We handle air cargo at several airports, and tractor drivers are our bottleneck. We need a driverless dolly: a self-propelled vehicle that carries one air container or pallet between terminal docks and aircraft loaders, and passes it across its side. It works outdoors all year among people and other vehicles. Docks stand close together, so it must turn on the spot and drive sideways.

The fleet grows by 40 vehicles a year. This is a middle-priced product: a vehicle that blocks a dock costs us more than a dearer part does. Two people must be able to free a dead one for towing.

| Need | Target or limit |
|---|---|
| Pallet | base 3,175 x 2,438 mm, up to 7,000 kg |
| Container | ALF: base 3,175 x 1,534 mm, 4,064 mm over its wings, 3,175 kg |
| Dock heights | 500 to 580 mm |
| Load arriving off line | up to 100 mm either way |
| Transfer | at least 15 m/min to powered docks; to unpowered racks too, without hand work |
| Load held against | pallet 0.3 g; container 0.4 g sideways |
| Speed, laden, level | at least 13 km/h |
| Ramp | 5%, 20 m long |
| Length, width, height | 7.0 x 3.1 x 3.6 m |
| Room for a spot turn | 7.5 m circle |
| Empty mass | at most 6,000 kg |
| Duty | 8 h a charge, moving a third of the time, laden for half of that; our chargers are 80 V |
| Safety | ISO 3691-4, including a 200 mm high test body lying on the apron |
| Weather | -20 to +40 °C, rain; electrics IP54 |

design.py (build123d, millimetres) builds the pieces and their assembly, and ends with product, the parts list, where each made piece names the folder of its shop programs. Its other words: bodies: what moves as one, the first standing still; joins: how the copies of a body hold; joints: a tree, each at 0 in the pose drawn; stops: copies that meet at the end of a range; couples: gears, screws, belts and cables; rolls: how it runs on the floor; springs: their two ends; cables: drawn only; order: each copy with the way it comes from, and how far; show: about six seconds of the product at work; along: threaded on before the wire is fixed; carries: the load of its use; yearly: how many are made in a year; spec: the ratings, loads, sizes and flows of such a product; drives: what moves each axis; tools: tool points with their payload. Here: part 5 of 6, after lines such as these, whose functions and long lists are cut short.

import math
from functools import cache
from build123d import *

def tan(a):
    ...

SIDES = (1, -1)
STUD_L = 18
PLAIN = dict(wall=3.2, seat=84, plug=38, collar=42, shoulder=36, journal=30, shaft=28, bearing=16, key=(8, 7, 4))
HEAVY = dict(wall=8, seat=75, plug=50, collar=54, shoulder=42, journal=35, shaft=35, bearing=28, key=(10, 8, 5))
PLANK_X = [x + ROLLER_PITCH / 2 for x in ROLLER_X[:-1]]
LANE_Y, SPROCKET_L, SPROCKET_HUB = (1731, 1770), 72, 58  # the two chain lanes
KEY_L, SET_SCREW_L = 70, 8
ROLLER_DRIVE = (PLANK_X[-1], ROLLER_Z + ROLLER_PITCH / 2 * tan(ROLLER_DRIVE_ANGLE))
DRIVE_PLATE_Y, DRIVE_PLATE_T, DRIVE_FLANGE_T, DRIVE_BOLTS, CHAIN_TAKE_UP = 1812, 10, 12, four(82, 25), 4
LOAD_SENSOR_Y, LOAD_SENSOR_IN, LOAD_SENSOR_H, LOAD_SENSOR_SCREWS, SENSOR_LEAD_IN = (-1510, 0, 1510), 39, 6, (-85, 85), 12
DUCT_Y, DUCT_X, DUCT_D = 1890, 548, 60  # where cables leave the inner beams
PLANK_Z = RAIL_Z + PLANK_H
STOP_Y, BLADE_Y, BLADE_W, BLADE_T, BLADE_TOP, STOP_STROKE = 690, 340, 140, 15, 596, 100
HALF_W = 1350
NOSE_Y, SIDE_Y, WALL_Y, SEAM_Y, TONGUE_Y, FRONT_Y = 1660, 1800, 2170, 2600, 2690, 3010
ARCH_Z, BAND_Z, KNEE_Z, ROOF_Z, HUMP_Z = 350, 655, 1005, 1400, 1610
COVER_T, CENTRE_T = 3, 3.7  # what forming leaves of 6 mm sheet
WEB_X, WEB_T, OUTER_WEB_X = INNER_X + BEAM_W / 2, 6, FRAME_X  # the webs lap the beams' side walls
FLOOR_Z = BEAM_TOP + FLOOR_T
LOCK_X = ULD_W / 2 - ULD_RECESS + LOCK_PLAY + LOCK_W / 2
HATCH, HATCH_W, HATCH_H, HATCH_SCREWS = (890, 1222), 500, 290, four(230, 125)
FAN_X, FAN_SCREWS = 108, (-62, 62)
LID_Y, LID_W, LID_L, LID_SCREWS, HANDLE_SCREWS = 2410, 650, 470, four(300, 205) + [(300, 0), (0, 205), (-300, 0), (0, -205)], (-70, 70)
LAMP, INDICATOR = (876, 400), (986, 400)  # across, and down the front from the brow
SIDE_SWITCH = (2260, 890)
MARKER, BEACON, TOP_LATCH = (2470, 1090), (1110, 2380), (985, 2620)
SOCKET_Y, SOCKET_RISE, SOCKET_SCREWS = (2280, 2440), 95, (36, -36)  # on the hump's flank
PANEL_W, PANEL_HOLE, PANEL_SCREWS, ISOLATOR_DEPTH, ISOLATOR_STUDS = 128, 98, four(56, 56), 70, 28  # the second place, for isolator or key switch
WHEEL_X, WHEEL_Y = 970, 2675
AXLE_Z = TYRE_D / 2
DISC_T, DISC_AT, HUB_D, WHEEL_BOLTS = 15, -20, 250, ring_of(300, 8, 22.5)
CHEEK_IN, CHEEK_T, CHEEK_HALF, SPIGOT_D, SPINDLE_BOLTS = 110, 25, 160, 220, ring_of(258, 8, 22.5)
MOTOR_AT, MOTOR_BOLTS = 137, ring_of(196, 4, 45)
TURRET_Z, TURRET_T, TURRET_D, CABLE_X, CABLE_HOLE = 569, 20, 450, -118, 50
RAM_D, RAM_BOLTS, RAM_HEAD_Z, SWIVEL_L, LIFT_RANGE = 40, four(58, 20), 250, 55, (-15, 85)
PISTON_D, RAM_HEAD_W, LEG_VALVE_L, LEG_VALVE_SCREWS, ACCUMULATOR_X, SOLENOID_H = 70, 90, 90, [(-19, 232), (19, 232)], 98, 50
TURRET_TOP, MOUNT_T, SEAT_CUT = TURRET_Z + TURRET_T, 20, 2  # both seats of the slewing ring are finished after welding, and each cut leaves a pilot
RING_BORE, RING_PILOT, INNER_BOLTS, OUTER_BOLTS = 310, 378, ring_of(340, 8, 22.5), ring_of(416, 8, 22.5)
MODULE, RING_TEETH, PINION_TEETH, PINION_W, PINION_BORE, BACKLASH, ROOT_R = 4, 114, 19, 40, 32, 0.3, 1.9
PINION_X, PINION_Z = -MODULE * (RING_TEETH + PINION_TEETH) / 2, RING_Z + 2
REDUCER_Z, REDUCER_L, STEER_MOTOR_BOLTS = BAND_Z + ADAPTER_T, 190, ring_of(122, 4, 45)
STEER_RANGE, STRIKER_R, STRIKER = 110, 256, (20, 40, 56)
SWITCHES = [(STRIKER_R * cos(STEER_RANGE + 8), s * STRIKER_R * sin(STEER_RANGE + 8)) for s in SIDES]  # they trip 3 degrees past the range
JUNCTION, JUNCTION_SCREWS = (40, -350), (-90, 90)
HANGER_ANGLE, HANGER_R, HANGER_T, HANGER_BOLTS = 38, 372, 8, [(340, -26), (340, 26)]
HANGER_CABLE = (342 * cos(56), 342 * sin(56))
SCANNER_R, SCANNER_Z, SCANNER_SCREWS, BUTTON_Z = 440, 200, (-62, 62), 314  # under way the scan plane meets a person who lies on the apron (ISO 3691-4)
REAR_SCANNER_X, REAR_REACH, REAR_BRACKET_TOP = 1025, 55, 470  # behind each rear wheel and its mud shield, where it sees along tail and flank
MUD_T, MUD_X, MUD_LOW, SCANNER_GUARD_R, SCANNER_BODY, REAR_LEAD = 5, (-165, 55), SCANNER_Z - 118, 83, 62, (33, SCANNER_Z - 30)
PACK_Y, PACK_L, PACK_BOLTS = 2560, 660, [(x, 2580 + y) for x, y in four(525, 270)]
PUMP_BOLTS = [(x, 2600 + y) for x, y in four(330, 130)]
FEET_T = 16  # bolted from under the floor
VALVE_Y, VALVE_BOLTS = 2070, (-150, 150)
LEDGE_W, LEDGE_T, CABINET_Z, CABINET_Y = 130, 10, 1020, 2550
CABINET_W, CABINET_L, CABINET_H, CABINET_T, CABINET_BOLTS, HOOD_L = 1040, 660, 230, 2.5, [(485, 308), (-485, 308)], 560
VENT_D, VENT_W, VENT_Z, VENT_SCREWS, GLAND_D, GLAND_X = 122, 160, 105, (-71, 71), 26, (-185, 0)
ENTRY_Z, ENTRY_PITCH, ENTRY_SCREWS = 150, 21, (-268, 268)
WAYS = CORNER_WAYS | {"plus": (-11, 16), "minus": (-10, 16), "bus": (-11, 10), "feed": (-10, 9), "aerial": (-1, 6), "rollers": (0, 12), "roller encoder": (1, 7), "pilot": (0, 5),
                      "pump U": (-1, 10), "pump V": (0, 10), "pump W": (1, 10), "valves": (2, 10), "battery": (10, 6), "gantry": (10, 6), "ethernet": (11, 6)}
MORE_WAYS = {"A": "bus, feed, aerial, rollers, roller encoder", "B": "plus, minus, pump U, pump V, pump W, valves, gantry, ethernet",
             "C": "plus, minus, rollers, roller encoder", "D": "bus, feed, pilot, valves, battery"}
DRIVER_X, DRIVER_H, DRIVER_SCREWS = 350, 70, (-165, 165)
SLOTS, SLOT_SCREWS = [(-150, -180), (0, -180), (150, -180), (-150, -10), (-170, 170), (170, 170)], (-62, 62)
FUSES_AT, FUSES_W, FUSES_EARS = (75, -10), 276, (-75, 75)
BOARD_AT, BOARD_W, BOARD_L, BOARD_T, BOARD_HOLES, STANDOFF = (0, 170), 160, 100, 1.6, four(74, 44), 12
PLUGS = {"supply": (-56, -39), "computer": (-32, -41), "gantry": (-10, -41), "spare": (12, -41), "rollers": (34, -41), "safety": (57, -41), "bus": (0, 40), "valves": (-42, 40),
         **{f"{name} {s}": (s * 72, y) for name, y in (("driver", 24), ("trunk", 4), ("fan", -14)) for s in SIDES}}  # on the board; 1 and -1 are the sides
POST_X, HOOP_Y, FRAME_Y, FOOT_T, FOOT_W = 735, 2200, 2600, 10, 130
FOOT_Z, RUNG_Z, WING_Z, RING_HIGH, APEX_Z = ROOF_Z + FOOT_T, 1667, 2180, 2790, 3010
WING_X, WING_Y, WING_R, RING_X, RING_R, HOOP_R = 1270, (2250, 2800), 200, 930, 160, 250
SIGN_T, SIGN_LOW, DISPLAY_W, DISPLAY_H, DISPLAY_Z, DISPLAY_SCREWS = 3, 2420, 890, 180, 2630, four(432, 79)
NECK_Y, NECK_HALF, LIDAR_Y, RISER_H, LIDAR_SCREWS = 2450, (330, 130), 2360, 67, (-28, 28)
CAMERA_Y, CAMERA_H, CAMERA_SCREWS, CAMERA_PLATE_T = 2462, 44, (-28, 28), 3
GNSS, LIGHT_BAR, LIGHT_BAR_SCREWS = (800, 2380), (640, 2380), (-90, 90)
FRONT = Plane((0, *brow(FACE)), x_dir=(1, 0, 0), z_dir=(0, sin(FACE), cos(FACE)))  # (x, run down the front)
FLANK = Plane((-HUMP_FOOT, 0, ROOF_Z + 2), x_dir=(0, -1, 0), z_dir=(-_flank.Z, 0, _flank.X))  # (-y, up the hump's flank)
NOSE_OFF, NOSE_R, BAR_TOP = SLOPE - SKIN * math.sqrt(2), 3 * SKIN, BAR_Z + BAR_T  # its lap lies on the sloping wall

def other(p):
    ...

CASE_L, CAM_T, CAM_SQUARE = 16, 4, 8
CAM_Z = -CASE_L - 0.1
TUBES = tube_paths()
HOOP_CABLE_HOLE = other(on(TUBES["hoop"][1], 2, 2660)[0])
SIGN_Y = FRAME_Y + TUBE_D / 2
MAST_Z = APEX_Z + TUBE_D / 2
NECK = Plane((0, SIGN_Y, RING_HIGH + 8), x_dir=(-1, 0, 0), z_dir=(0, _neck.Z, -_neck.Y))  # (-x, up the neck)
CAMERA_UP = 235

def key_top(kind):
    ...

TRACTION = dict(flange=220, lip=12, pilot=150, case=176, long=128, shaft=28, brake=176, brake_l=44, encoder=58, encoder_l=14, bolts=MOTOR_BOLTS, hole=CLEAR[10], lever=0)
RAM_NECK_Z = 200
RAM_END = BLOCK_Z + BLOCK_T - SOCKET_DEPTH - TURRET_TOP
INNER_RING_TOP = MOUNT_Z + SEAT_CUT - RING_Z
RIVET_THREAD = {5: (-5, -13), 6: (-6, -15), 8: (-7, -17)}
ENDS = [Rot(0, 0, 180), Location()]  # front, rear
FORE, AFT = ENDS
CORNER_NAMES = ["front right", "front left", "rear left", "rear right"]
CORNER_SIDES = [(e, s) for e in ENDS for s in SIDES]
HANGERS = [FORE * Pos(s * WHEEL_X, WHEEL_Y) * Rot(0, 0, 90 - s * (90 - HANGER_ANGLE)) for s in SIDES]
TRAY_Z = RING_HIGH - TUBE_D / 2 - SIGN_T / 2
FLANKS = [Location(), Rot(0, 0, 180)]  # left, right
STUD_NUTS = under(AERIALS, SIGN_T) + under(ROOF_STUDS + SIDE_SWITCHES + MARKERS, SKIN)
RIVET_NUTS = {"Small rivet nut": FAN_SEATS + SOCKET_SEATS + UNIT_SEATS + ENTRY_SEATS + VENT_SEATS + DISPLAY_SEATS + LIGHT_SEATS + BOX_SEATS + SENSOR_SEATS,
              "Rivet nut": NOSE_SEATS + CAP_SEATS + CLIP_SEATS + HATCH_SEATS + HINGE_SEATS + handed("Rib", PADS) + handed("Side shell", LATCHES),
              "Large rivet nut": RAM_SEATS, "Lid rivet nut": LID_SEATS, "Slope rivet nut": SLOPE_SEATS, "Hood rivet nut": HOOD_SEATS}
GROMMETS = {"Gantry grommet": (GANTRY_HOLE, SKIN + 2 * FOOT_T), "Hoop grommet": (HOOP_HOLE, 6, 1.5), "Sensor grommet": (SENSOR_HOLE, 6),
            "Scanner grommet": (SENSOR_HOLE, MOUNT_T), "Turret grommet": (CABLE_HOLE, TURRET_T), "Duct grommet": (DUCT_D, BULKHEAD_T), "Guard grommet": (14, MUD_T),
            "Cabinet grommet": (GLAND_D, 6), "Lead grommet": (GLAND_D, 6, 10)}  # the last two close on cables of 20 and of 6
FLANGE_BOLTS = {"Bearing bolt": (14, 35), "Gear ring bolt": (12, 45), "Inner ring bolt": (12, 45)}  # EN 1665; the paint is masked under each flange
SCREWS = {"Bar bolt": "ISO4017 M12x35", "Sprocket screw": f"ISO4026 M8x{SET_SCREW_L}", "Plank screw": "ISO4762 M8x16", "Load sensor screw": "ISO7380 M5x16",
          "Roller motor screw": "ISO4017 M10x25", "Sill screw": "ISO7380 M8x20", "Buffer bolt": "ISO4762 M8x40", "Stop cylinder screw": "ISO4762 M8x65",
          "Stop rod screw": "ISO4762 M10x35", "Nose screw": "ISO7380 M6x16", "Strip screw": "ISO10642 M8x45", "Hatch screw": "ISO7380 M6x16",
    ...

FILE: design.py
# ======================================================================== cables and hoses
# 80 V, 500 A, on 120 mm2: battery (50 kWh, own management and cut-off) > two-pole isolator > 500 A fuse > a 600 A contactor in each pole >
#   rear fuse block > 300 A on 70 mm2, through one inner beam > front fuse block. Each block has 160 A on 35 mm2 for each corner driver and
#   30 A on 6 mm2 for the roller driver, the front one 80 A on 16 mm2 for the pump driver. Neither pole is joined to the frame.
#   The battery reports on CAN, and the drivers keep its current under 500 A: 850 Nm a wheel to 2.5 m/s, 520 Nm at top speed.
#   The charge socket goes to the battery's charge port, 160 A; charging ends at 95%, which leaves room for braking.
# 24 V, 25 A, at each end: converter (fed ahead of the contactors, 15 A on 2.5 mm2; the front's feed runs in the other beam) > interface board,
#   which has a fuse for each branch: valves 4.2 A, two corner trunks 2.2 A each, gantry 4.5 A, computer and router 2.1 A, safety unit with its
#   scanners and locks 2.9 A (and contactor coils 2 A), fans and logic 2 A. The front draws 20.1 A at most, the rear 15.5 A.
# Corner driver, one a corner: traction motor 82 A rated, 153 A at top speed and 250 A for 10 s, on three single cores of 35 mm2, with leads of
#   their own for brake and encoder; steering motor 20 A rated and 27 A peak on 2.5 mm2, with its brake in the same cable, and a lead for its encoder.
#   Roller driver, one an end: roller motor 25 A peak on 2.5 mm2, with its brake and encoder. Pump driver: power pack 70 A peak on three
#   single cores of 16 mm2. Each driver limits its motor's current and its square over time.
# Interface board, one an end, on CAN with the drivers and the navigation computer: six valve solenoids 0.7 A each, two cabinet fans, and a trunk
#   (24 V and CAN) to the box of each corner. The box has a way of its own for each steering limit switch, the height sensor, the leg valve, the two end
#   switches of a load stop, the three load sensors of a plank (a core each), head lamp and indicator, marker, hatch fan and beacon.
# Gantry: 24 V from the board and Ethernet from the router to its switch > display, lidar, camera, GNSS aerials, light bar and status strips.
# Stop circuit: each of the four scanners, two buttons and two lever switches has its own cable to two test-pulsed inputs of its end's safety
#   unit, and so have the key switch and the charge socket's pilot. The two units talk on CANopen Safety. Each drives two channels > safe torque
#   off on its end's drivers, and two force-guided relays in series on the board, which feed the valve solenoids; the rear one also drives
#   the contactors' coils. At a stop the wheels are braked (in 3.6 m from 15 km/h on the level, and 3.4 m from 13 km/h down the ramp,
#   inside a field of 5.5 m), the lift cylinders' seat valves shut, and the stop cylinders drain, so that the springs raise the load stops.
# Fields: all eight traction and steering encoders are safety encoders, each with a monitor cable of its own to its end's safety unit. From
#   their speeds and angles the units choose the scanners' field set, on four pairs in each scanner's cable: 5.5 m ahead above 8 km/h, 2.3 m at 8 km/h and shorter
#   when slower, swung in bends, a ring for the spot turn, 1 m to the side when crabbing (1 m/s at most), and under 0.1 m/s a docking field that
#   ends at the buffers' face and watches only both ends of the gap. A broken field brakes the wheels and then removes their torque; rollers, locks and
#   valves run only at safe standstill. Only a button, a lever, the key or a fault opens the contactors.
# Locks: each actuator, 0.7 A, and its two end switches hang on its end's safety unit. With an ALF aboard the vehicle only creeps unless all four are out.
# Oil, 16 MPa, 12 l/min: power pack > front valve block > rear valve block, and back to the tank. Each block has a raising and a lowering
#   valve for each of two lift cylinders, which the vehicle's weight returns, and a three-way valve for each of two stop cylinders.
#   Under way the legs stand 35 out, and each leg valve opens its cylinder to an accumulator, which springs the wheel: laden, a step of 25 at top speed
#   gives 53 kN on the reducer and 14 MPa. For a transfer it is shut, so that the deck holds its height; its relief valve then passes 20 MPa.
# Recovery: each corner door opens by hand. Behind it the steering brake is latched open, and the wheel is wound straight by the motor's hexagon
#   (75 turns for 90 degrees, under 10 Nm); that brake is closed again, the traction brake is latched open, and the vehicle is towed.
# The ties that hold each run every 300, and the plugs and lugs at its ends, are left off

CABLES = []
POWER, PLUS, SIGNAL, HOSE = "#e8701a rubber", "red rubber", "black rubber", "#26282a rubber"
UNIT_Z, ENTRY_HIGH, PLUG_Z = CABINET_Z + CABINET_T + DRIVER_H, CABINET_Z + ENTRY_Z, CABINET_Z + STANDOFF + BOARD_T
PORT_Z, LANE_Z, RISE_X, RISE_Z, LOOP_Z, DROP_Y = BAND_Z + 30, BAND_Z + 12, OUTER_WEB_X - 12, 930, 1010, 2192
PLUS_AT, MINUS_AT, ROLLER_DRIVER_AT, FUSE_AT, CONVERTER_AT, SAFETY_AT = [(x, CABINET_Y + y) for x, y in SLOTS]
COMPUTER_AT, ROUTER_AT, PUMP_DRIVER_AT = PLUS_AT, MINUS_AT, FUSE_AT  # the front cabinet has these in the same places
POLES = ((PLUS, 1), (SIGNAL, -1))
DRIP_LOOP, DRIP_Z = 142, ENTRY_HIGH - 145


def run(d, corners, body="chassis"):
    """Points and directions along straights between corners, which are rounded to 3.5 diameters."""
    corners = [Vector(c) for c in corners]
    ways = [(b - a).normalized() for a, b in zip(corners, corners[1:])]
    points = [(corners[0], ways[0])]
    for corner, a, b in zip(corners[1:], ways, ways[1:]):
        reach = 3.5 * d * tan(a.get_angle(b) / 2)
        points += [(corner - a * reach, a), (corner + b * reach, b)]
    return [[body, [round(v, 1) for v in p], [round(v, 3) for v in w]] for p, w in points + [(corners[-1], ways[-1])]]


def cable(d, finish, corners, then=None, body=None):
    """With then, it goes on in a free arch to a run on a moving body: the slack for steering and height."""
    CABLES.append({"d": d, "finish": finish, "through": run(d, corners, "chassis" if then else body or "chassis") + (run(d, then, body) if then else [])})


def seen(frame, corners, s=1):
    """Corners given in a frame, on side s of it."""
    return [(frame * Pos(s * x, y, z)).position for x, y, z in corners]


def way_y(name):
    return CABINET_Y + WAYS[name][0] * ENTRY_PITCH


def entry(name, x_in, x_out):
    """The straight through a cable's way in a cabinet's entry plate."""
    return [(x, way_y(name), ENTRY_HIGH) for x in (x_in, x_out)]


def from_driver(name, x_out, x=DRIVER_X + 60):
    return [(x, way_y(name), UNIT_Z)] + entry(name, x, x_out)


def port(k, high):
    """Up from port k of a corner's junction box."""
    x, y = WHEEL_X + JUNCTION[0] + 26 * (k // 2) - 65, WHEEL_Y + JUNCTION[1] + 30 * (k % 2) - 15
    return [(x, y, PORT_Z), (x, y, high)]


def plug(name, high, s=1):
    """Up from a plug on the interface board, as side s sees it."""
    return [(s * (BOARD_AT[0] + PLUGS[name][0]), CABINET_Y + BOARD_AT[1] + PLUGS[name][1], z) for z in (PLUG_Z, high)]


def lug(unit, x, y, high):
    """Up from a terminal on a unit in the cabinet."""
    return [(unit[0] + x, unit[1] + y, z) for z in (UNIT_Z, high)]


def link(end, d, finish, a, b):
    cable(d, finish, seen(end, a + b[::-1]))


def tap(pole, x, high):
    """Up from a stud in the plus or the minus row of a fuse block."""
    return lug((FUSES_AT[0], CABINET_Y + FUSES_AT[1]), x, 28 * pole, high)


def flank_lead(y, up, reach, depth=50):
    """Inward from the back of a socket on the hump's flank."""
    return [tuple(FLANK.from_local_coords((-y, SOCKET_RISE + up, -depth - w))) for w in (0, reach)]


def to_drop(lead, x):
    """On from such a lead, across to x and back to the gap behind the cabinet."""
    _, y, z = lead[-1]
    return lead + [(x, y, z), (x, DROP_Y, z)]


def gland(k):
    """Down that gap, round a drip loop and up to grommet k in the cabinet's back."""
    x = GLAND_X[k]
    return [(x + DRIP_LOOP, DROP_Y, DRIP_Z), (x, DROP_Y, DRIP_Z), (x, DROP_Y, ENTRY_HIGH)]

def from_safety(end, s, name, x_out, over=None):
    """From an end's safety unit to a way on side s: straight across, or over the other cables and along the wall at x = over."""
    if over is None:
        return seen(end, lug(SAFETY_AT, 45 * s, way_y(name) - SAFETY_AT[1], ENTRY_HIGH)) + seen(end, entry(name, 400, x_out)[1:], s)
    y, high = SAFETY_AT[1] + (over - 400) / 2, ENTRY_HIGH + 45
    return seen(end, lug(SAFETY_AT, 20 * s, y - SAFETY_AT[1], high)) + seen(end, [(over, y, high), (over, way_y(name), high)] + entry(name, over, x_out), s)


for k, (name, (end, s)) in enumerate(zip(CORNER_NAMES, CORNER_SIDES)):
    here = lambda corners: seen(end, corners, s)
    fork, hole, box_x = f"{name} fork", WHEEL_X + CABLE_X, WHEEL_X - MOTOR_AT - TRACTION["long"]
    box_top, motor_x, motor_z = AXLE_Z + TRACTION["case"] / 2 + 36, WHEEL_X + PINION_X, REDUCER_Z + REDUCER_L
    # traction motor: three phases, brake, encoder and its monitor, each in a lane over the mounting plate and down through the turret
    lane = lambda y: here([(660, y, LANE_Z), (RISE_X, y, LANE_Z), (RISE_X, y, RISE_Z)])
    drop = lambda u, v, knee, x, z: here([(hole + u, WHEEL_Y + v, LOOP_Z - 2 * u), (hole + u, WHEEL_Y + v, knee), (x, WHEEL_Y + v, 440), (x, WHEEL_Y + v, z)])
    for phase, v in zip("UVW", (-13, 0, 13)):
        cable(12, POWER, here(from_driver(f"wheel {phase}", 660)) + lane(2404 + v), drop(0, v, 500, box_x + 35, box_top), fork)
    cable(6, POWER, here(from_driver("wheel brake", 660)) + lane(2428), drop(-13, 8, 515, box_x - 22, AXLE_Z + TRACTION["brake"] / 2), fork)
    cable(8, SIGNAL, here(from_driver("wheel encoder", 660)) + lane(2379), drop(-13, 0, 515, box_x - 51, AXLE_Z + TRACTION["encoder"] / 2), fork)
    cable(6, SIGNAL, from_safety(end, s, "wheel monitor", 660, 470) + lane(2369), drop(-13, -8, 515, box_x - 51, AXLE_Z + TRACTION["encoder"] / 2 - 1), fork)
    # steering motor, its brake, its encoder and the encoder's monitor
    cable(12, POWER, here(from_driver("steering", 634) + [(634, 2560, motor_z + 160), (634, WHEEL_Y - 30, motor_z + 150)]))
    cable(5, SIGNAL, here([(628, WHEEL_Y, motor_z + 190), (628, WHEEL_Y, motor_z + 222), (motor_x - 52, WHEEL_Y, motor_z + 222)]))
    into_encoder = lambda lead: here([(x, way_y(lead), motor_z + 263) for x in (640, motor_x - 34)])
    cable(6, SIGNAL, here(from_driver("steering encoder", 610)) + into_encoder("steering encoder"))
    cable(6, SIGNAL, from_safety(end, s, "steering monitor", 610) + into_encoder("steering monitor"))
    # lift cylinder: hose, position sensor and leg valve
    head = lambda x, up: here([(WHEEL_X + x, WHEEL_Y, LOOP_Z - 30), (WHEEL_X + x, WHEEL_Y, TURRET_TOP + RAM_HEAD_Z + up)])
    cable(12, HOSE, here([(130, 2030, 475), (400, 2030, 475), (800, 2030, 620), (800, 2260, 700), (RISE_X, 2260, LANE_Z), (RISE_X, 2300, RISE_Z - 30)]), head(0, SWIVEL_L), f"{name} turret")
    cable(5, SIGNAL, here(port(11, 720) + [(RISE_X, 2355, 720), (RISE_X, 2355, RISE_Z - 60)]), head(30, 0), f"{name} turret")
    cable(5, SIGNAL, here(port(10, 720) + [(RISE_X, 2335, 720), (RISE_X, 2335, RISE_Z - 60)]), head(ACCUMULATOR_X, SOLENOID_H), f"{name} turret")
    # the corner's box; the lamps' cable crosses to the door beside its hinge
    cable(10, SIGNAL, here(plug(f"trunk {s}", 1115, s) + [(110, 2645, 1115), (240, 2630, 1115), (240, 2480, 1115)] + entry("trunk", 330, 760) + [(760, 2325, 670), (WHEEL_X + JUNCTION[0] - 80, 2325, 670)]))
    (x, y), lamp = (WHEEL_X + SWITCHES[0][0], SWITCHES[0][1]), lambda at_, w, v=0: tuple(FRONT.from_local_coords((at_[0], at_[1] + v, COVER_T - w)))
    cable(5, SIGNAL, here(port(3, 745) + [(x, WHEEL_Y - y, 745), (x, WHEEL_Y - y, BAND_Z + 40)]))
    cable(5, SIGNAL, here(port(1, 720) + [(806, 2440, 720), (806, 2850, 720), (x, WHEEL_Y + y, 745), (x, WHEEL_Y + y, BAND_Z + 40)]))
    cable(6, SIGNAL, here(port(0, 760) + [(945, 2250, 760), (1200, 2250, 760), (1200, 2590, 760), (1290, 2590, 760), (1290, 2590, 1000)]),
          here([(1320, 2680, 1000), (1320, 2680, 930), (1270, 2865, 930), (1100, 2960, 930), lamp(LAMP, 85, -70), lamp(LAMP, 85, -10), lamp(LAMP, 35, -10)]), f"{name} door")
    cable(5, SIGNAL, here([lamp(LAMP, 35, 10), lamp(LAMP, 70, 10), lamp(INDICATOR, 70), lamp(INDICATOR, 30)]), body=f"{name} door")
    cable(5, SIGNAL, here(port(9, 800) + [(1150, MARKER[0], 800), (1300, MARKER[0], 800), (1300, *MARKER), (HALF_W - STUD_L, *MARKER)]))
    cable(5, SIGNAL, here(port(4, HATCH[1]) + [(HATCH[0] + FAN_X, WALL_Y + 37, HATCH[1])]))
    # load stop: hose and end switches; container lock
    cable(10, HOSE, here([(130, 2050, 450), (1305, 2050, 450), (1305, 1780, 395), (1318, 1300, 395), (1318, 900, 395), (1274, 800, 395), (1274, STOP_Y + 35, 395)]))
    cable(5, SIGNAL, here(port(8, 730) + [(1170, 2160, 730), (1170, 2030, 470), (1290, 2030, 470), (1305, 1780, 415), (1310, 1300, 415), (1310, 900, 415), (1274, 800, 430), (1274, STOP_Y + 35, 430)]))
    cable(6, SIGNAL, from_safety(end, s, "lock", 735, 485) + here([(735, 2260, 850), (LOCK_X - 10, 2130, 660), (LOCK_X - 10, 2130, BAR_TOP + 46)]))
    # scanner, and stop button or lever switch, to the safety unit
    down = lambda v: here([(900, 2850 + v, 1150), (1160, 2850 + v, 1000), (1160, 2850 + v, 830)] + [(WHEEL_X + HANGER_CABLE[0], WHEEL_Y + HANGER_CABLE[1] + v, z) for z in (720, 540)])
    scanner, stop = from_safety(end, s, "scanner", 610) + here([(720, 2780, ENTRY_HIGH)]) + down(-3.5), from_safety(end, s, "stop", 610) + here([(710, 2800, ENTRY_HIGH)])
    if end is FORE:
        on_hanger = lambda corners: seen(HANGERS[k], [(x, s * y, z) for x, y, z in corners])
        cable(8, SIGNAL, scanner + on_hanger([(355, 20, 420), (355, 20, SCANNER_Z - 30), (SCANNER_R - 48, 20, SCANNER_Z - 30)]))
        cable(6, SIGNAL, stop + down(4.5) + on_hanger([(338, 75, 470), (320, 0, 400), (320, 0, BUTTON_Z), (HANGER_R + HANGER_T - 30, 0, BUTTON_Z)]))
    else:
        y, z = FRONT_Y + MUD_T + REAR_LEAD[0], REAR_LEAD[1]
        cable(8, SIGNAL, scanner + here([(1161, 2955, 320), (1161, y, z), (REAR_SCANNER_X + 47, y, z)]))
        cable(6, SIGNAL, stop + here([(1000, 2800, 1300), (1285, 2500, 1200), (1285, SIDE_SWITCH[0], 1000), (1285, *SIDE_SWITCH), (HALF_W - STUD_L, *SIDE_SWITCH)]))


def sensor_leads(end, s, x, approach):
    """From a corner's box into a plank, and along its three load sensors."""
    near, middle, far = [y - 45 for y in LOAD_SENSOR_Y[::-1]]
    cable(5, SIGNAL, seen(end, port(6, 730) + approach + [(x, 1900, 458), (x, near + 3, 458), (x, near + 3, PLANK_Z)], s))
    for a, b in ((near, middle), (middle, far)):
        cable(5, SIGNAL, seen(end, [(x, a - 3, PLANK_Z), (x, a - 3, 458), (x, b + 3, 458), (x, b + 3, PLANK_Z)], s))


sensor_leads(FORE, 1, SENSOR_LEAD_IN, [(960, 2150, 730), (700, 1990, 620), (SENSOR_LEAD_IN, 1990, 600)])
for end in ENDS:
    sensor_leads(end, -1, PLANK_X[-1] - SENSOR_LEAD_IN, [(PLANK_X[-1] - SENSOR_LEAD_IN, 2150, 730)])
    x, z = ROLLER_DRIVE
    # roller motor, its brake and encoder
    cable(12, POWER, seen(end, lug(ROLLER_DRIVER_AT, 40, 30, ENTRY_HIGH) + entry("rollers", 370, 800) + [(880, 2240, 1000), (x, 2020, 780), (x, 2020, z + 60)]))
    signal = lug(ROLLER_DRIVER_AT, 15, 40, ENTRY_HIGH) + entry("roller encoder", 360, 830) + [(905, 2250, 1000), (x, 2180, 780), (x, 2180, z), (x, DRIVE_PLATE_Y + 336, z)]
    cable(7, SIGNAL, seen(end, signal))
    cable(5, SIGNAL, seen(end, [(x, 2050, z + 60), (x, 2050, z + 90), (x, 2095, z + 90), (x, 2095, z + 52)]))
    # valve solenoids
    cable(10, SIGNAL, seen(end, plug("valves", 1210, -1) + [(300, 2680, 1210)] + entry("valves", 370, 800) + [(790, 2300, 1000), (700, DROP_Y, 880), (700, 2110, 600), (300, 2110, 530), (120, VALVE_Y + 25, 530)], -1))
    # CAN, 24 V and safe torque off to each driver; cabinet fans; converter and safety unit
    for s in SIDES:
        link(end, 6, SIGNAL, plug(f"driver {s}", 1130), lug((s * DRIVER_X, CABINET_Y), -70 * s, 135, 1130))
        link(end, 4, SIGNAL, plug(f"fan {s}", 1240), [(s * DRIVER_X, CABINET_Y - HOOD_L / 2 + 20, z) for z in (CABINET_Z + VENT_Z + VENT_D / 2 - 1, 1240)])
    link(end, 6, SIGNAL, plug("rollers", 1116) + [(75, 2600, 1116), (58, 2480, 1116)], lug(ROLLER_DRIVER_AT, -40, 40, 1116))
    link(end, 9, SIGNAL, lug(CONVERTER_AT, 30, -35, 1130), plug("supply", 1130))
    link(end, 8, SIGNAL, plug("safety", 1130), lug(SAFETY_AT, -40, -40, 1130))
    # 80 V from the fuse block to each driver
    for finish, pole in POLES:
        for s, x, high in ((1, 120, 1138), (-1, -100, 1200)):
            link(end, 12, finish, tap(pole, x, high), lug((s * DRIVER_X, CABINET_Y + FUSES_AT[1]), -50 * s, 48 * pole, high))
        link(end, 6, finish, tap(pole, 45 + 10 * pole, 1125), lug(ROLLER_DRIVER_AT, 10 * pole - 15, 10, 1125))

# 80 V in the rear end
PACK_FRONT = PACK_Y - PACK_L / 2
for (finish, pole), x, k in zip(POLES, (-275, -250), (0, 1)):
    stud = lambda v: flank_lead(SOCKET_Y[1] + v, -pole * ISOLATOR_STUDS, 25, ISOLATOR_DEPTH)
    cable(20, finish, to_drop(stud(-ISOLATOR_STUDS), x) + [(x, DROP_Y, 922), (x, PACK_FRONT, 884)])
    cable(20, finish, to_drop(stud(ISOLATOR_STUDS), GLAND_X[k] + DRIP_LOOP) + gland(k) + (lug(FUSE_AT, -35, 0, ENTRY_HIGH), lug(MINUS_AT, 0, -15, ENTRY_HIGH))[k][::-1])
    cable(12, finish, [(10 * pole - 325, PACK_FRONT, 845), (10 * pole - 325, DROP_Y, 880), (10 * pole - 325, DROP_Y, 1370 + 10 * pole)] + flank_lead(SOCKET_Y[0], 10 * pole, 70)[::-1])
    link(AFT, 5, SIGNAL, lug(SAFETY_AT, -15 * pole, -20, 1216 + 4 * pole), lug((PLUS_AT, MINUS_AT)[k], 26 * pole, 14, 1216 + 4 * pole))  # coil and mirror contact
link(AFT, 20, PLUS, lug(FUSE_AT, 35, 0, ENTRY_HIGH), lug(PLUS_AT, 0, 25, ENTRY_HIGH))
link(AFT, 20, PLUS, lug(PLUS_AT, 20, -15, ENTRY_HIGH), tap(1, -30, ENTRY_HIGH))
link(AFT, 20, SIGNAL, lug(MINUS_AT, 10, 20, ENTRY_HIGH), tap(-1, 10, ENTRY_HIGH))
link(AFT, 5, SIGNAL, lug(MINUS_AT, -18, -15, 1112), lug(FUSE_AT, 55, -40, 1112))  # the converters' minus
link(AFT, 9, POWER, lug(FUSE_AT, 0, 42, 1130), lug(CONVERTER_AT, -20, -35, 1130))
# the battery's CAN, and the charge socket's pilot
cable(6, SIGNAL, plug("spare", 1228) + [(-100, 2665, 1228), (-300, 2775, 1228)] + entry("battery", -400, -575) + [(-575, way_y("battery"), 1320), (-575, 2240, 1320), (-400, DROP_Y, 1320), (-400, DROP_Y, 880), (-400, PACK_FRONT, 850)])
pilot = flank_lead(SOCKET_Y[0] + 15, 0, 40)
cable(5, SIGNAL, pilot + [(*pilot[1][:2], 1300), (-575, CABINET_Y, 1300)] + entry("pilot", -575, -400) + [(-300, 2620, 1150), (100, 2640, 1150)] + lug(SAFETY_AT, 30, -35, 1150)[::-1])

# From end to end inside the inner beams
duct = lambda name, x, v, w=0: entry(name, 400, x) + [(x, DROP_Y, 1000), (x, 2100, 620 + v), (DUCT_X + v, 2020, 600 + v), (DUCT_X + v, DUCT_Y + w, 540), (DUCT_X + v, DUCT_Y + w, 290 + 3 * w)]
for (finish, pole), name, x, v, inlet in zip(POLES, ("plus", "minus"), (660, 690), (-9, 9), (-30, 10)):
    high = 1200 + 22 * (pole > 0)
    over = [(270, way_y(name), high)]
    cable(16, finish, tap(pole, 85, high) + over + duct(name, x, v) + (seen(FORE, tap(pole, inlet, high)) + seen(FORE, over + duct(name, x, v), -1))[::-1])
    link(FORE, 10, finish, tap(pole, -125, 1135), lug(PUMP_DRIVER_AT, 20, 12 * pole, 1135))
bus = plug("bus", 1190) + [(60, 2640, 1190), (230, 2600, 1190), (240, 2380, 1190)] + duct("bus", 660, 12, -6)
cable(10, SIGNAL, seen(AFT, bus, -1) + seen(FORE, bus)[::-1])
feed = duct("feed", 690, 20, 5)
cable(9, POWER, lug(FUSE_AT, -55, -40, 1145) + [(-300, 2345, 1145)] + seen(AFT, feed, -1)
      + seen(FORE, lug(CONVERTER_AT, -20, -35, 1162) + [(60, 2620, 1162), (60, 2420, 1152), (100, 2330, 1152)] + feed)[::-1])
for v in (-17, 0):  # pressure and return
    oil = [(100 - v, VALVE_Y - 60, 450), (100 - v, DUCT_Y + 50 - v, 450), (DUCT_X + v, DUCT_Y, 500 + v), (DUCT_X + v, DUCT_Y, 250)]
    cable(14, HOSE, seen(AFT, oil, -1) + seen(FORE, oil)[::-1])
    cable(14, HOSE, seen(FORE, [(80 + 2 * v, 2520, 560), (80 + 2 * v, 2400, 560), (80 + 2 * v, 2280, 460), (80 + 2 * v, VALVE_Y + 60, 460)]))

# Front end: pump, controllers, aerial and beacon
for phase, v in zip("UVW", (-ENTRY_PITCH, 0, ENTRY_PITCH)):
    y = way_y(f"pump {phase}")
    cable(10, POWER, seen(FORE, lug(PUMP_DRIVER_AT, -30, y - PUMP_DRIVER_AT[1], ENTRY_HIGH) + [(-700, y, ENTRY_HIGH), (-700, y, 820), (230, 2600 + v, 820), (230, 2600 + v, FLOOR_Z + 215 - abs(v) / 8)]))
link(FORE, 6, SIGNAL, plug("spare", 1116), lug(PUMP_DRIVER_AT, 40, 40, 1116))
link(FORE, 8, SIGNAL, plug("computer", 1150), lug(COMPUTER_AT, 50, 35, 1150))
link(FORE, 7, SIGNAL, lug(COMPUTER_AT, 40, 0, 1125), lug(ROUTER_AT, -40, 0, 1125))
link(FORE, 6, SIGNAL, to_drop(flank_lead(SOCKET_Y[1], 0, 25), GLAND_X[1] + DRIP_LOOP) + gland(1) + [(0, 2320, ENTRY_HIGH), (60, 2450, 1235)], lug(SAFETY_AT, 0, -30, 1235))
link(FORE, 6, SIGNAL, to_drop(flank_lead(SOCKET_Y[0], 0, 25), GLAND_X[0] + DRIP_LOOP) + gland(0), lug(COMPUTER_AT, GLAND_X[0] - COMPUTER_AT[0], -20, ENTRY_HIGH))
cable(6, SIGNAL, seen(FORE, lug(ROUTER_AT, 30, 0, 1205) + [(380, way_y("aerial"), 1205)] + entry("aerial", 440, 620) + [(660, way_y("aerial"), 1300), (*BEACON, 1300), (*BEACON, ROOF_Z - STUD_L)]))
cable(5, SIGNAL, seen(FORE, port(7, 1200) + [(*BEACON, 1300), (*BEACON, ROOF_Z - STUD_L)], -1))

# Gantry: 24 V and Ethernet up inside the hoop to its switch
leg = [other(p) for p in TUBES["hoop"][1][:3]]
out = HOOP_CABLE_HOLE + (HOOP_CABLE_HOLE - leg[2]).normalized() * 2.5
box_x, box_y, box_z = -LIGHT_BAR[0], LIGHT_BAR[1], TRAY_Z - SIGN_T / 2 - 30
for name, v, start in (("gantry", 3.2, plug("gantry", 1228) + [(-100, 2672, 1228)]), ("ethernet", -3.2, lug(ROUTER_AT, -20, 35, 1236) + [(-60, 2640, 1236)])):
    y, x = way_y(name), -578 + 2 * v
    shared = [(-POST_X, HOOP_Y, 1320), *leg[1:], out, (out.X, 2270, out.Z), (box_x, box_y - 60, box_z - 55), (box_x, box_y - 60, box_z)]
    cable(6, SIGNAL, seen(FORE, start + [(-260, y, 1232)] + entry(name, -380, x) + [(x, y, 1270), (x, 2500, 1270)] + [Vector(p) + Vector(v, 0, 0) for p in shared]))
drop = lambda k, down=25: [(box_x + 24 * (k % 2) - 12, box_y - 25 + 28 * (k // 2), box_z - w) for w in (0, down)]
across = lambda z: [(x, FRAME_Y - 28, z) for x in (-600, 600)]
mast = [(x, HOOP_Y + 24, z) for x, z in ((-490, 2730), (-290, APEX_Z - 10), (-60, APEX_Z))]
neck = [tuple(NECK.from_local_coords((0, CAMERA_UP, w))) for w in (-45, 25)] + [(0, CAMERA_Y + 10, MAST_Z + SIGN_T + RISER_H - CAMERA_H - w) for w in (14, 0)]
for corners in (drop(7) + [(-380, 2520, DISPLAY_Z), (-380, SIGN_Y + SIGN_T - 55, DISPLAY_Z)],
                drop(1) + mast + [(0, LIDAR_Y, APEX_Z - 10), (0, LIDAR_Y, MAST_Z + SIGN_T + RISER_H + CAMERA_PLATE_T)],
                drop(5) + [(-560, FRAME_Y - 28, 2775), (-60, FRAME_Y - 28, RING_HIGH)] + neck,
                drop(2) + [(-GNSS[0], GNSS[1], box_z - 25), (-GNSS[0], GNSS[1], TRAY_Z + SIGN_T / 2 - STUD_L)],
                drop(4, 35) + across(2750) + [(GNSS[0], GNSS[1], box_z - 25), (GNSS[0], GNSS[1], TRAY_Z + SIGN_T / 2 - STUD_L)],
                drop(6) + across(2760) + [(LIGHT_BAR[0] - 30, LIGHT_BAR[1] + 140, TRAY_Z + 20), (LIGHT_BAR[0] - 30, LIGHT_BAR[1] + 75, TRAY_Z + 20)],
                drop(0) + [(-RING_X - 22, 2330, 2745), (-RING_X - 22, 2360, RING_HIGH), (-RING_X - 22, FRAME_Y - RING_R - 40, RING_HIGH)],
                [(x, FRAME_Y + 24, RING_HIGH) for x in (-400, 400)]):
    cable(5, SIGNAL, seen(FORE, corners))


# ======================================================================== the product

S355, S235, DC01 = "structural steel S355", "mild steel S235", "steel DC01"
WHITE, GREY, BLACK, COVER, ZINC = "white paint", "#66716f paint", "black paint", "#586364 plastic", "zinc steel"


def made(names, material, finish):
    return {n: {"folder": n.lower().replace(" ", "_"), "material": material, "finish": finish} for n in names.split(", ")}


def tapped(d, points, z0, z1, pitch=None, male=False):
    pitch = pitch or {5: 0.8, 6: 1, 8: 1.25, 10: 1.5, 12: 1.75, 14: 2, 16: 2}[d]
    return [{"male": male, "d": d, "pitch": pitch, "from": [x, y, z0], "to": [x, y, z1]} for x, y in points]


def tapped_across(d, points, x0, x1):
    """Threads along x, at points (y, z)."""
    return [thread | {"from": [x0, *point], "to": [x1, *point]} for thread, point in zip(tapped(d, points, 0, 0), points)]


def bought(name, finish, grams, **more):
    return {"bought": name, "finish": finish, "grams": grams, **more}


STUD = tapped(10, [(0, 0)], 0, -STUD_L, male=True)
WHEEL_REDUCER = "planetary wheel reducer 20:1, 3000 Nm, 60 kN radial, taper roller bearings, oil bath and cassette seal"
TRACTION_MOTOR = "permanent-magnet motor 80 V 5 kW 3200 rpm with safety encoder (PL d, second output for the monitor) and 100 Nm spring brake, 40 kJ a stop, with hand release"
STEER_REDUCER = "planetary gearbox 50:1, 450 Nm, size 142, with splined shaft ISO 14 8x32x38"
STEER_MOTOR = "servo motor 80 V 1.5 kW 2000 rpm with absolute safety encoder (PL d, second output for the monitor), hexagon tail and 9 Nm spring brake with hand release"
SLEWING_RING = "sealed four-point ball slewing bearing 464 x 310 x 50, 42CrMo4, external gear module 4, 114 teeth, flanks induction-hardened to 55 HRC"
LIFT_CYLINDER = "single-acting hydraulic cylinder 70/40 x 100, 25 MPa, with hose-burst valve and 4-20 mA position sensor"
STOP_CYLINDER = "single-acting hydraulic block cylinder 16/10 x 100, 16 MPa, with two end switches"
ROLLER_MOTOR = "planetary gear motor 80 V 1.1 kW 50:1 with 4 Nm spring brake and encoder, 400 Nm and 12 kN on its shaft 35 with key 10 x 8 x 70"
TYRE = "press-on solid tyre 20 x 8 x 16 on a steel band, 4000 kg rolling, 6000 kg standing"
PILLOW = "pillow block bearing P206 with sealed press-fit insert CS206"
EDGE_BEARING = "sealed spherical roller bearing 22207-2RS, 35 x 72 x 28, 85 kN static"
LOCK_ACTUATOR = "linear actuator 24 V 0.7 A, 300 N, stroke 150, self-locking, with two end switches, IP66"
DOOR_HINGE = "continuous hinge 450 x 60 x 3, stainless steel, with a stop at 90 degrees"
DOOR_LOCK = "quarter-turn door lock M22 with L-handle"
DRAW_LATCH = "rubber draw latch on a hinged base"
ULD = "air container ALF (LD6) with curtain and net"

PIECES = {
    **made("Inner beam, Outer beam, End beam, Middle member, Side member, Centre rail, End rail, Sill bracket, Floor bearer, Web, Outer web, Bulkhead, "
           "Mounting plate A, Mounting plate B, Floor, Ledge, Drive plate, Foot backing, Stop guide, Tow pad, Bar seat, Guide bar, Cabinet clip, Scanner bracket, "
           "Scanner guard, Mud shield, Drive gusset, Lock guide, Lock lug, Guard pad", S355, WHITE),
    **made("Sill, Buffer backing, Skirt, Rib A, Rib B, Inner wall, Side shell A, Side shell B, Side rib, Hump, Nose, Nose cheek, Nose cap, Upper pin, Hump flange, "
           "Lid, Hatch, Gear guard", S235, WHITE),
    **made("Fork block, Fork cheek, Gusset, Rod socket, Rim, Wheel disc, Turret plate, Sleeve, Striker, Adapter, Roller tube, Edge tube, Roller disc, Edge disc, "
           "Scanner hanger, Edge block, Guard plate, Guard bar", S355, BLACK),
    **made("Inner stub, Outer stub, Inner edge stub, Outer edge stub", "alloy steel 42CrMo4", BLACK),
    **made("Stop blade, Lower pin, End plate, Lock bolt", S355, ZINC),
    **made("Slope cover", DC01, WHITE),
    **made("Splash plate", DC01, BLACK),
    **made("Edge clamp", S235, BLACK),
    **made("Cabinet, Cabinet back, Cabinet hood", DC01, "light grey paint"),
    **made("Foot, Hoop, Post A, Post B, Strut, Wing A, Wing B, Wing tab, Top ring, Rung, Hook, Tie tube, Stay A, Stay B, Diagonal, Upper diagonal, Lower diagonal, "
           "Sign panel, Aerial tray, Camera plate", S235, GREY),
    **made("Corner cover A, Corner cover B, Centre cover", "ASA", COVER),
    **made("Plank, Edge plank", "aluminium 6063-T6", "#45474b paint"),
    **made("Lidar riser", "aluminium 6061-T6", GREY),
    **made("Guide strip", "HDPE", "#b4b4b0 plastic"),
    **made("Lagging", "rubber NBR", "black rubber"),
    **made("Hump gasket", "foam", "black rubber"),
    **made("Guide rod", "alloy steel 42CrMo4", "chrome"),
    **made("Bush", "phosphor bronze", "bronze"),
    **made("Pinion", "case-hardening steel 16MnCr5", "blackened steel"),
    **made("Interface board", "FR4", "green plastic"),
    **{name: {"bought": size} for name, size in SCREWS.items()},
    "Standoff": {"bought": f"STANDOFF M3x{STANDOFF}"},
    **{name: bought(f"hexagon flange bolt EN 1665 M{d}x{length}, class 10.9", ZINC, round(d * d * (length + 1.5 * d) / 150), threads=tapped(d, [(0, 0)], 0, -length, male=True))
       for name, (d, length) in FLANGE_BOLTS.items()},
    "Stud nut": {"bought": "ISO7040 M10"}, "Keeper nut": {"bought": "ISO7040 M6"},
    **{name: bought(f"blind rivet nut M{d}, knurled", ZINC, d * d // 10, threads=tapped(d, [(0, 0)], *RIVET_THREAD[d])) for name, d in zip(RIVET_NUTS, (5, 6, 8, 6, 6, 5))},
    **{name: bought("grease nipple DIN 71412 A M6", ZINC, 3, threads=tapped(6, [(0, 0)], 0, -5.5, male=True)) for name in ("Grease nipple", "Gear nipple")},
    "Wiper": bought("rod wiper 60 x 70 x 7", "black rubber", 12, material="rubber NBR"),
    "Key": bought(f"parallel key DIN 6885 A 8x7x{KEY_L}", "steel", 30), "Edge key": bought(f"parallel key DIN 6885 A 10x8x{KEY_L}", "steel", 43),
    "Tyre": bought(TYRE, "black rubber", 15000, material="rubber NR"), "Tyre band": bought(TYRE, BLACK, 12500, material=S235),
    "Cover washer": bought("thick washer DIN 7349 M6", ZINC, 5),
    "Spindle": bought(WHEEL_REDUCER, BLACK, 24000, threads=tapped(12, SPINDLE_BOLTS, CHEEK_IN, 92) + tapped(10, MOTOR_BOLTS, MOTOR_AT, MOTOR_AT - 22)),
    "Hub": bought(WHEEL_REDUCER, BLACK, 27000, threads=tapped(16, WHEEL_BOLTS, DISC_AT + DISC_T, DISC_AT + DISC_T + 22)),
    "Sun shaft": bought(WHEEL_REDUCER, "steel", 2000),
    "Traction stator": bought(TRACTION_MOTOR, BLACK, 14000), "Traction rotor": bought(TRACTION_MOTOR, "steel", 6000),
    "Traction brake": bought(TRACTION_MOTOR, "steel", 6500), "Traction encoder": bought(TRACTION_MOTOR, "black plastic", 200),
    "Steering reducer": bought(STEER_REDUCER, "aluminium", 12000, threads=tapped(8, STEER_MOTOR_BOLTS, REDUCER_L, REDUCER_L - 20)),
    "Reducer output": bought(STEER_REDUCER, "steel", 3500, threads=tapped(10, [(0, 0)], PINION_Z + 1 - REDUCER_Z, PINION_Z + 25 - REDUCER_Z)),
    "Reducer input": bought(STEER_REDUCER, "steel", 900),
    "Steering stator": bought(STEER_MOTOR, BLACK, 5000), "Steering rotor": bought(STEER_MOTOR, "steel", 2500),
    "Steering brake": bought(STEER_MOTOR, "steel", 1400), "Steering encoder": bought(STEER_MOTOR, "red plastic", 250),
    "Inner ring": bought(SLEWING_RING, "steel", 12000, threads=tapped(12, INNER_BOLTS, INNER_RING_TOP, 8)),
    "Gear ring": bought(SLEWING_RING, "steel", 15000, threads=tapped(12, OUTER_BOLTS, 0, PINION_W)),
    "Lift cylinder": bought(LIFT_CYLINDER, BLACK, 8000, threads=tapped(18, [(0, 0)], RAM_HEAD_Z, RAM_HEAD_Z - 14, 1.5) + tapped_across(8, LEG_VALVE_SCREWS, RAM_HEAD_W / 2, RAM_HEAD_W / 2 - 16)),
    "Leg valve": bought("hydraulic suspension valve: normally closed seat valve 24 V 0.7 A, damping bore, 20 MPa relief valve into the accumulator", "blackened steel", 2000,
                        threads=tapped(18, [(ACCUMULATOR_X, 0)], RAM_NECK_Z, RAM_NECK_Z + 14, 1.5)),
    "Accumulator": bought("diaphragm accumulator 0.5 l, 21 MPa, nitrogen at 4.5 MPa", BLACK, 1700, threads=tapped(18, [(0, 0)], 0, 12, 1.5, True)),
    "Hose swivel": bought("hydraulic swivel joint M18 x 1.5, 35 MPa", ZINC, 250, threads=tapped(18, [(0, 0)], 0, -12, 1.5, True)),
    "Lift ram": bought(LIFT_CYLINDER, "chrome", 2500, threads=tapped(12, [(0, 0)], RAM_END, RAM_END + 26)),
    "Limit switch": bought("inductive limit switch M18, 24 V, normally closed", "brass", 70, threads=tapped(18, [(0, 0)], 0, TURRET_Z + STRIKER[2] + 3 - BAND_Z, 1, True)),
    "Pillow block": bought(PILLOW, "#2b2d30 paint", 1050), "Bearing insert": bought(PILLOW, "steel", 110),
    "Edge race": bought(EDGE_BEARING, "steel", 330), "Edge bearing": bought(EDGE_BEARING, "steel", 190),
    **{name: bought(f"sprocket for two duplex chains ISO 606 10B-2, 15 teeth, bore {kind['shaft']} with keyway", "blackened steel", grams, threads=tapped_across(8, [(0, 0)], SPROCKET_HUB / 2, key_top(kind)))
       for name, kind, grams in (("Sprocket", PLAIN, 1600), ("Drive sprocket", HEAVY, 1400))},
    "Chain": bought("roller chain ISO 606 10B-2, 42 links", "blackened steel", 1200), "Drive chain": bought("roller chain ISO 606 10B-2, 32 links", "blackened steel", 920),
    "Roller motor": bought(ROLLER_MOTOR, "#3c5a8a paint", 19000), "Roller motor shaft": bought(ROLLER_MOTOR, "steel", 1600),
    "Stop cylinder": bought(STOP_CYLINDER, "blackened steel", 2600), "Stop rod": bought(STOP_CYLINDER, "chrome", 350),
    "Stop spring": bought("gas traction spring 19/5, stroke 100, 150 N, with two eyes", BLACK, 220),
    "Lock actuator": bought(LOCK_ACTUATOR, "aluminium", 850), "Lock rod": bought(LOCK_ACTUATOR, "stainless steel", 200),
    "Buffer": bought("rubber dock buffer 250 x 90 x 55 with steel inserts", "black rubber", 1300, material="rubber NR"),
    "Load sensor": bought("flat load-presence sensor 24 V", "#c9c9c4 paint", 300),
    "Handle": bought("bridge handle 140", "black plastic", 90, threads=tapped(6, [(x, 0) for x in HANDLE_SCREWS], 0, 14)),
    "Latch base": bought(DRAW_LATCH, BLACK, 20, material="PA6-GF30"), "Latch": bought(DRAW_LATCH, "black rubber", 25, material="rubber EPDM"),
    "Keeper": bought("latch pin on an M6 stud", "stainless steel", 24, threads=tapped(6, [(0, 0)], 0, -15, male=True)),
    "Fixed leaf": bought(DOOR_HINGE, BLACK, 420, material="stainless steel 304"), "Door leaf": bought(DOOR_HINGE, BLACK, 400, material="stainless steel 304"),
    "Handle case": bought(DOOR_LOCK, BLACK, 45, threads=tapped(22, [(0, 0)], 0, -CASE_L, 1.5, True)),
    "Door handle": bought(DOOR_LOCK, BLACK, 190, threads=tapped(6, [(0, 0)], CAM_Z - CAM_T + 0.3, CAM_Z + 12)),
    "Door cam": bought("cam for a quarter-turn lock, 8 square, 42 long", ZINC, 45),
    "Lid gasket": bought("self-adhesive rubber seal 12 x 2", "black rubber", 50, material="rubber EPDM"),
    "Front seal": bought("self-adhesive rubber seal 14 x 4", "black rubber", 90, material="rubber EPDM"),
    "Back seal": bought("self-adhesive rubber seal 14 x 4", "black rubber", 65, material="rubber EPDM"),
    "Side seal": bought("self-adhesive closed-cell foam seal 19 x 5", "black rubber", 8, material="foam"),
    "Slope gasket": bought("self-adhesive closed-cell foam seal 19 x 5", "black rubber", 75, material="foam"),
    "Cover pad": bought("rubber washer 24 x 6.6", "black rubber", 2, material="rubber EPDM"),
    "Blanking plug": bought("blanking plug 26", "white plastic", 5, material="TPE"),
    "Roof plug": bought("blanking plug 11", "white plastic", 1, material="TPE"),
    "Stud plug": bought("blanking plug 11", "white plastic", 1, material="TPE"),
    "Skirt plug": bought("blanking plug 11", "black plastic", 1, material="TPE"),
    "Fan": bought("filter fan 24 V 4 W with grille", "#9a9c9a plastic", 300),
    "Cabinet fan": bought("filter fan 24 V 12 W, 110 m3/h, IP54", "#9a9c9a plastic", 450),
    "Air filter": bought("outlet filter 160 x 160, IP54", "#9a9c9a plastic", 150),
    "Head lamp": bought("grommet-mounted LED head lamp 24 V 12 W", "white plastic", 250),
    "Head lamp ring": bought("grommet-mounted LED head lamp 24 V 12 W", "black rubber", 80, material="rubber EPDM"),
    "Indicator": bought("push-in LED indicator lamp 24 V 3 W", "#f06a20 plastic", 90, material="TPE"),
    "Side marker": bought("LED side marker lamp 24 V 1 W", "#d8701c plastic", 30, threads=STUD),
    "Rear stop switch": bought("emergency stop lever switch, two channels, 24 V", "#77797a plastic", 180, threads=STUD),
    "Beacon base": bought("LED beacon with sounder 24 V 10 W", "black plastic", 300, threads=STUD), "Beacon lens": bought("LED beacon with sounder 24 V 10 W", "#f4581c plastic", 200),
    "Radio aerial": bought("dome aerial, 5G and WLAN", "white plastic", 450, threads=STUD),
    "GNSS aerial": bought("GNSS aerial with receiver, 24 V 3 W, Ethernet", "white plastic", 450, threads=STUD),
    "Camera": bought("stereo camera 24 V 5 W, Ethernet", "#2a2c2e plastic", 250, threads=tapped(5, [(x, 0) for x in CAMERA_SCREWS], 0, -12)),
    "Lidar": bought("360 degree lidar 24 V 20 W", "black plastic", 1100, threads=tapped(6, [(x, 0) for x in LIDAR_SCREWS], 0, 14)),
    "Display": bought("LED message display 24 V 40 W", "#33352a plastic", 5500),
    "Light bar": bought("amber LED light bar 24 V 20 W", "#f0b010 plastic", 900),
    "Light strip": bought("self-adhesive LED status strip 24 V 6 W", "#e6e070 plastic", 110, material="PVC"),
    "Remote control": bought("radio remote control with tube clip", "#202430 plastic", 700),
    "Scanner": bought("safety laser scanner 24 V 8 W, 275 degrees, protective field 9 m, 16 field sets on four safe input pairs", "#24221f plastic", 1200),
    "Stop button": bought("emergency stop button 22 mm, two channels", "#e0203c plastic", 90, threads=tapped(22, [(0, 0)], 0, -30, 1.5, True)),
    **{name: bought("lock nut M22 x 1.5", "black plastic", 4, threads=tapped(22, [(0, 0)], 0, 8, 1.5)) for name in ("Button nut", "Handle nut")},
    "Junction box": bought("CANopen input and output box 24 V, 12 ways M12, short-circuit proof", "black plastic", 350),
    "Gantry switch": bought("Ethernet switch 24 V 5 W, 8 ways M12 with protected 24 V outputs", "black plastic", 350),
    "Service socket": bought("service socket, Ethernet and CAN", "black plastic", 200), "Key switch": bought("key switch 24 V", WHITE, 300),
    "Charge socket": bought("charge socket 80 V 160 A with pilot contact", "black plastic", 450), "Isolator": bought("two-pole battery isolator 80 V 600 A", "red plastic", 1200),
    "Battery": bought("lithium iron phosphate battery 80 V 50 kWh, 600 A, with protection, management on CAN and thermistors", "#30343a paint", 500000, threads=tapped(10, PACK_BOLTS, 0, FEET_T)),
    "Power pack": bought("hydraulic power pack 80 V 4 kW, 12 l/min, 16 MPa relief valve, 20 l tank", "#3c5a8a paint", 65000, threads=tapped(10, PUMP_BOLTS, 0, FEET_T)),
    "Valve block": bought("hydraulic valve block, six 24 V seat valves", "aluminium", 9000, threads=tapped(8, [(x, 0) for x in VALVE_BOLTS], 0, FEET_T)),
    "Corner driver": bought("dual motor driver 80 V, 250 A and 30 A peak, with brake outputs, safe stop 1 and safe torque off", "aluminium", 4200),
    "Roller driver": bought("motor driver 80 V 25 A peak with brake output and safe torque off", "aluminium", 1200),
    "Pump driver": bought("motor driver 80 V 70 A peak with safe torque off", "aluminium", 1200),
    "Safety controller": bought("safety controller 24 V, two channels with test pulses, speed and angle monitor for four encoders, field-set and lock outputs, CANopen Safety, PL d", "yellow plastic", 600),
    "Safety module": bought("safe input and output module 24 V, two channels with test pulses, speed and angle monitor for four encoders, field-set and lock outputs, CANopen Safety, PL d", "yellow plastic", 600),
    "Navigation computer": bought("fanless navigation computer 24 V 40 W with inertial unit", "#30343a paint", 1500),
    "Radio router": bought("radio router and Ethernet switch 24 V 10 W", "#30343a paint", 700),
    "Main fuse": bought("fuse holder 80 V, 500 A, with two 15 A ways for the converters", "black plastic", 700),
    "Fuse block": bought("two-pole distribution block 80 V 600 A with four bolted fuses", "black plastic", 1800),
    "Contactor": bought("contactor 80 V 600 A, coil 24 V, with precharge and mirror contact", "black plastic", 900),
    "Converter": bought("DC converter 80 V to 24 V 600 W", "aluminium", 1500),

    **{f"Entry plate {which}": bought("cable entry frame, 23 ways, with split and blind inserts, IP54", "black plastic", 250) for which in MORE_WAYS},
    **{name: bought(f"cable grommet {hole} x {length}", "black rubber", math.ceil(hole * length / 80), material="rubber EPDM") for name, (hole, length, *_) in GROMMETS.items()},
    "Container": bought(ULD, "#9a8c6c paint", 150000, prop=True), "Curtain": bought(ULD, "#2d2f2b plastic", 6000, prop=True), "Net": bought(ULD, "#46584a plastic", 4000, prop=True),
    "Pouch": bought(ULD, "#c8c4b4 plastic", 200, prop=True),
}


def nth(name, k=0, per=1):
    """The copies of a piece that belong to unit k, where each unit has per of them."""
    return [f"{name}-{k * per + i + 1}" for i in range(per)]


def one(name, k=0):
    return f"{name}-{k + 1}"


def kit(k, listing):
    """The copies of unit k, from a listing such as "Fork block, 2 Gusset"."""
    return [c for item in listing.split(", ") for count, _, name in [item.partition(" ")] for c in (nth(name, k, int(count)) if count.isdigit() else nth(item, k))]


def point(frame, x=0, y=0, z=0):
    return [round(v, 3) for v in (frame * Pos(x, y, z)).position]


def way(frame, x, y, z):
    return [round(a - b, 4) for a, b in zip((frame * Pos(x, y, z)).position, frame.position)]


BODIES, JOINS, JOINTS, COUPLES, DRIVES, END_STOPS, SPRINGS, ORDER = {"chassis": []}, [], [], [], [], [], [], []
UP, DOWN, OUT, IN, AHEAD, BACK = (0, 0, 1), (0, 0, -1), (1, 0, 0), (-1, 0, 0), (0, 1, 0), (0, -1, 0)


def join(kind, first, others):
    JOINS.extend([first, other_copy, kind] for other_copy in others)


def put(copies, frame=Location(), side=UP, travel=100):
    return {"put": copies, "from": way(frame, *side), "travel": travel}


def path(copies, frame, *moves):
    return {"put": copies, "path": [way(frame, *move) for move in moves]}


def group(name, *steps):
    ORDER.append({"group": name, "steps": list(steps)})
    return ["@" + name]


RIVETS = [(one(name, k), host, place) for name, seated in RIVET_NUTS.items() for k, (host, place) in enumerate(seated)]
JOINS += [[host, nut, "crimp"] for nut, host, _ in RIVETS]  # each is upset behind its sheet, and its knurl bites


def set_nuts(hosts):
    """Steps that set the rivet nuts of these copies, one for each direction."""
    ways = {}
    for nut, host, place in RIVETS:
        if host in hosts:
            ways.setdefault(tuple(way(place, *UP)), []).append(nut)
    return [put(nuts, side=side, travel=25) for side, nuts in ways.items()]


def stud_nuts(*numbers):
    return [put(nth("Stud nut", k), STUD_NUTS[k], UP, 25) for k in numbers]


def hinge(name, on, moves, frame, axis=UP, **more):
    JOINTS.append({"name": name, "type": "hinge", "on": on, "moves": moves, "at": point(frame), "axis": way(frame, *axis), **more})


# ---- Frame: MAG fillet welds throughout
ORDER += [{"put": nth("Inner beam", 0, 2)}, put(nth("Middle member", 0, 3) + nth("Side member", 0, 6), travel=300)]
for f, flank in enumerate(FLANKS):
    ORDER += [put(nth("Outer beam", f), flank, OUT), put(nth("Sill bracket", f, 6), flank, OUT), put(nth("Stop guide", f, 4), flank, OUT), put(nth("Upper pin", f, 4), flank, OUT)]
    join("weld", one("Inner beam", f), nth("Middle member", 0, 3) + nth("Side member", f, 3) + nth("End beam", 0, 2) + kit(0, "Centre rail, 2 End rail"))
    join("weld", one("Outer beam", f), kit(f, "3 Side member, 6 Sill bracket, 4 Stop guide") + kit(0, "2 End beam, Centre rail, 2 End rail"))
for k in range(8):
    join("weld", one("Stop guide", k), nth("Upper pin", k) + nth("Sill bracket", 6 * (k // 4) + (1, 4, 5, 2)[k % 4]))
for k, rail_copy in enumerate(["End rail-1", "Centre rail-1", "End rail-2"]):
    join("weld", rail_copy, [one("Middle member", k), one("Side member", k), one("Side member", k + 3)])
ORDER.append(put(kit(0, "Centre rail, 2 End rail")))

# ---- End structures
for e, end in enumerate(ENDS):
    sides = [(2 * e + i, s, (i + e + 1) % 2) for i, s in enumerate(SIDES)]  # copy, hand, and the side of the frame
    ORDER += [put(nth("End beam", e), end, AHEAD), put(nth("Web", e, 2), end, UP, 300), put(nth("Floor bearer", e), end, DOWN, 200), put(nth("Floor", e), end, UP, 1100),
              put(nth("Ledge", e, 2), end, UP, 450), put(nth("Cabinet clip", e, 2), end, UP, 450), put(nth("Bulkhead", e, 2)), put(kit(e, "Mounting plate A, Mounting plate B"), end, UP, 800),
              put(nth("Gear guard", e, 2), end, DOWN, 700), *(put(nth("Outer web", k), end, (s, 0, 0), 150) for k, s, _ in sides), put(nth("Drive plate", e), end, UP, 700),
              put(nth("Drive gusset", e, 2), end, UP, 700), put(nth("Lock lug", e, 2), end, BACK),
              put(nth("Bar seat", e, 4), end, BACK), put(nth("Tow pad", e, 2), end, AHEAD), put(nth("Skirt", e), end, AHEAD, 500), put(kit(e, "Rib A, Rib B"), end, (0, 1, 1), 300),
              put(nth("Inner wall", e), end, (0, -1, 1), 300)]
    for (k, s, f), hand in zip(sides, "AB"):
        shell, plate = nth(f"Side shell {hand}", e), nth(f"Mounting plate {hand}", e)
        if end is FORE:
            join("weld", shell[0], nth("Foot backing", k))
            shell = group(f"front shell {hand}", {"put": shell}, put(nth("Foot backing", k), end, DOWN))
        ORDER += [put(shell, end, (s, 0, 0), 950), put(nth("Side rib", k), end, (s, 0, 0))]
        join("weld", one("End beam", e), kit(k, "Outer web, Bulkhead, Drive gusset"))
        join("weld", one("Bulkhead", k), nth("Lock lug", k))
        join("weld", one("Web", k), [one("Inner beam", f), one(f"Rib {hand}", e), one("Bar seat", 2 * k)] + plate + kit(e, "End beam, Floor bearer, Floor, Skirt, Inner wall") + kit(k, "Ledge, Bulkhead, Tow pad"))
        join("weld", plate[0], kit(k, "Bulkhead, Outer web, Gear guard") + nth("Skirt", e))
        join("weld", one("Outer web", k), [one("Outer beam", f), one("Bulkhead", k), one("Bar seat", 2 * k + 1), one("Inner wall", e)])
        join("weld", one(f"Side shell {hand}", e), plate + kit(k, "Bulkhead, Web, Side rib") + kit(e, f"Skirt, Inner wall, Hump, Hump flange, Rib {hand}"))
        join("weld", one("Ledge", k), nth("Cabinet clip", k))
        join("weld", one("Skirt", e), nth("Tow pad", k))
        join("press", plate[0], nth("Scanner grommet", k))
    join("weld", one("Drive plate", e), [one("Outer web", 2 * e), one("Outer beam", sides[0][2])] + nth("Drive gusset", e, 2))
    join("weld", one("Drive gusset", 2 * e), nth("Outer beam", sides[0][2]))
    join("weld", one("Floor", e), kit(e, "Floor bearer, End beam, Skirt"))
    join("weld", one("Hump", e), kit(e, "Inner wall, Hump flange"))
    ORDER += [put(nth("Hump", e), end, UP, 250), put(nth("Hump flange", e), end, AHEAD)]
for i, s in enumerate(SIDES):
    join("weld", one("Mud shield", i), ["Skirt-2"] + kit(i, "Scanner bracket, Scanner guard"))
    join("weld", one("Scanner guard", i), nth("Scanner bracket", i))
    join("weld", one("Web", 2 + i), nth("Guard pad", 0, 4)[i::2])
    join("press", one("Scanner guard", i), nth("Guard grommet", i))
ORDER += [put(nth(piece, 0, 2), AFT, AHEAD, 200) for piece in ("Mud shield", "Scanner bracket", "Scanner guard")]
ORDER += [path(nth("Guard pad", 0, 4)[i::2], AFT, (-80 * s, 0, 0), (0, 400, 0)) for i, s in enumerate(SIDES)]

# ---- After the seats of the slewing rings are faced, and the frame is painted: rivet nuts and grommets
ORDER += set_nuts(kit(0, "2 Outer beam, 2 Rib A, 2 Rib B, 2 Inner wall, 2 Side shell A, 2 Side shell B, 2 Hump"))
for e, end in enumerate(ENDS):
    for i, s in enumerate(SIDES):
        grommets = nth("Duct grommet", e, 6)[i::2]
        for plate, grommet in zip(nth("Inner beam", (i + e + 1) % 2) + kit(2 * e + i, "Web, Outer web"), grommets):
            join("press", plate, [grommet])
        ORDER += [put(grommets[:1], travel=20), put(grommets[1:], end, (-s, 0, 0), 20)]
ORDER += [put(kit(0, "4 Scanner grommet, 8 Gear nipple"), travel=30), *(put(nth("Guard grommet", i), AFT, (s, 0, 0), 20) for i, s in enumerate(SIDES))]
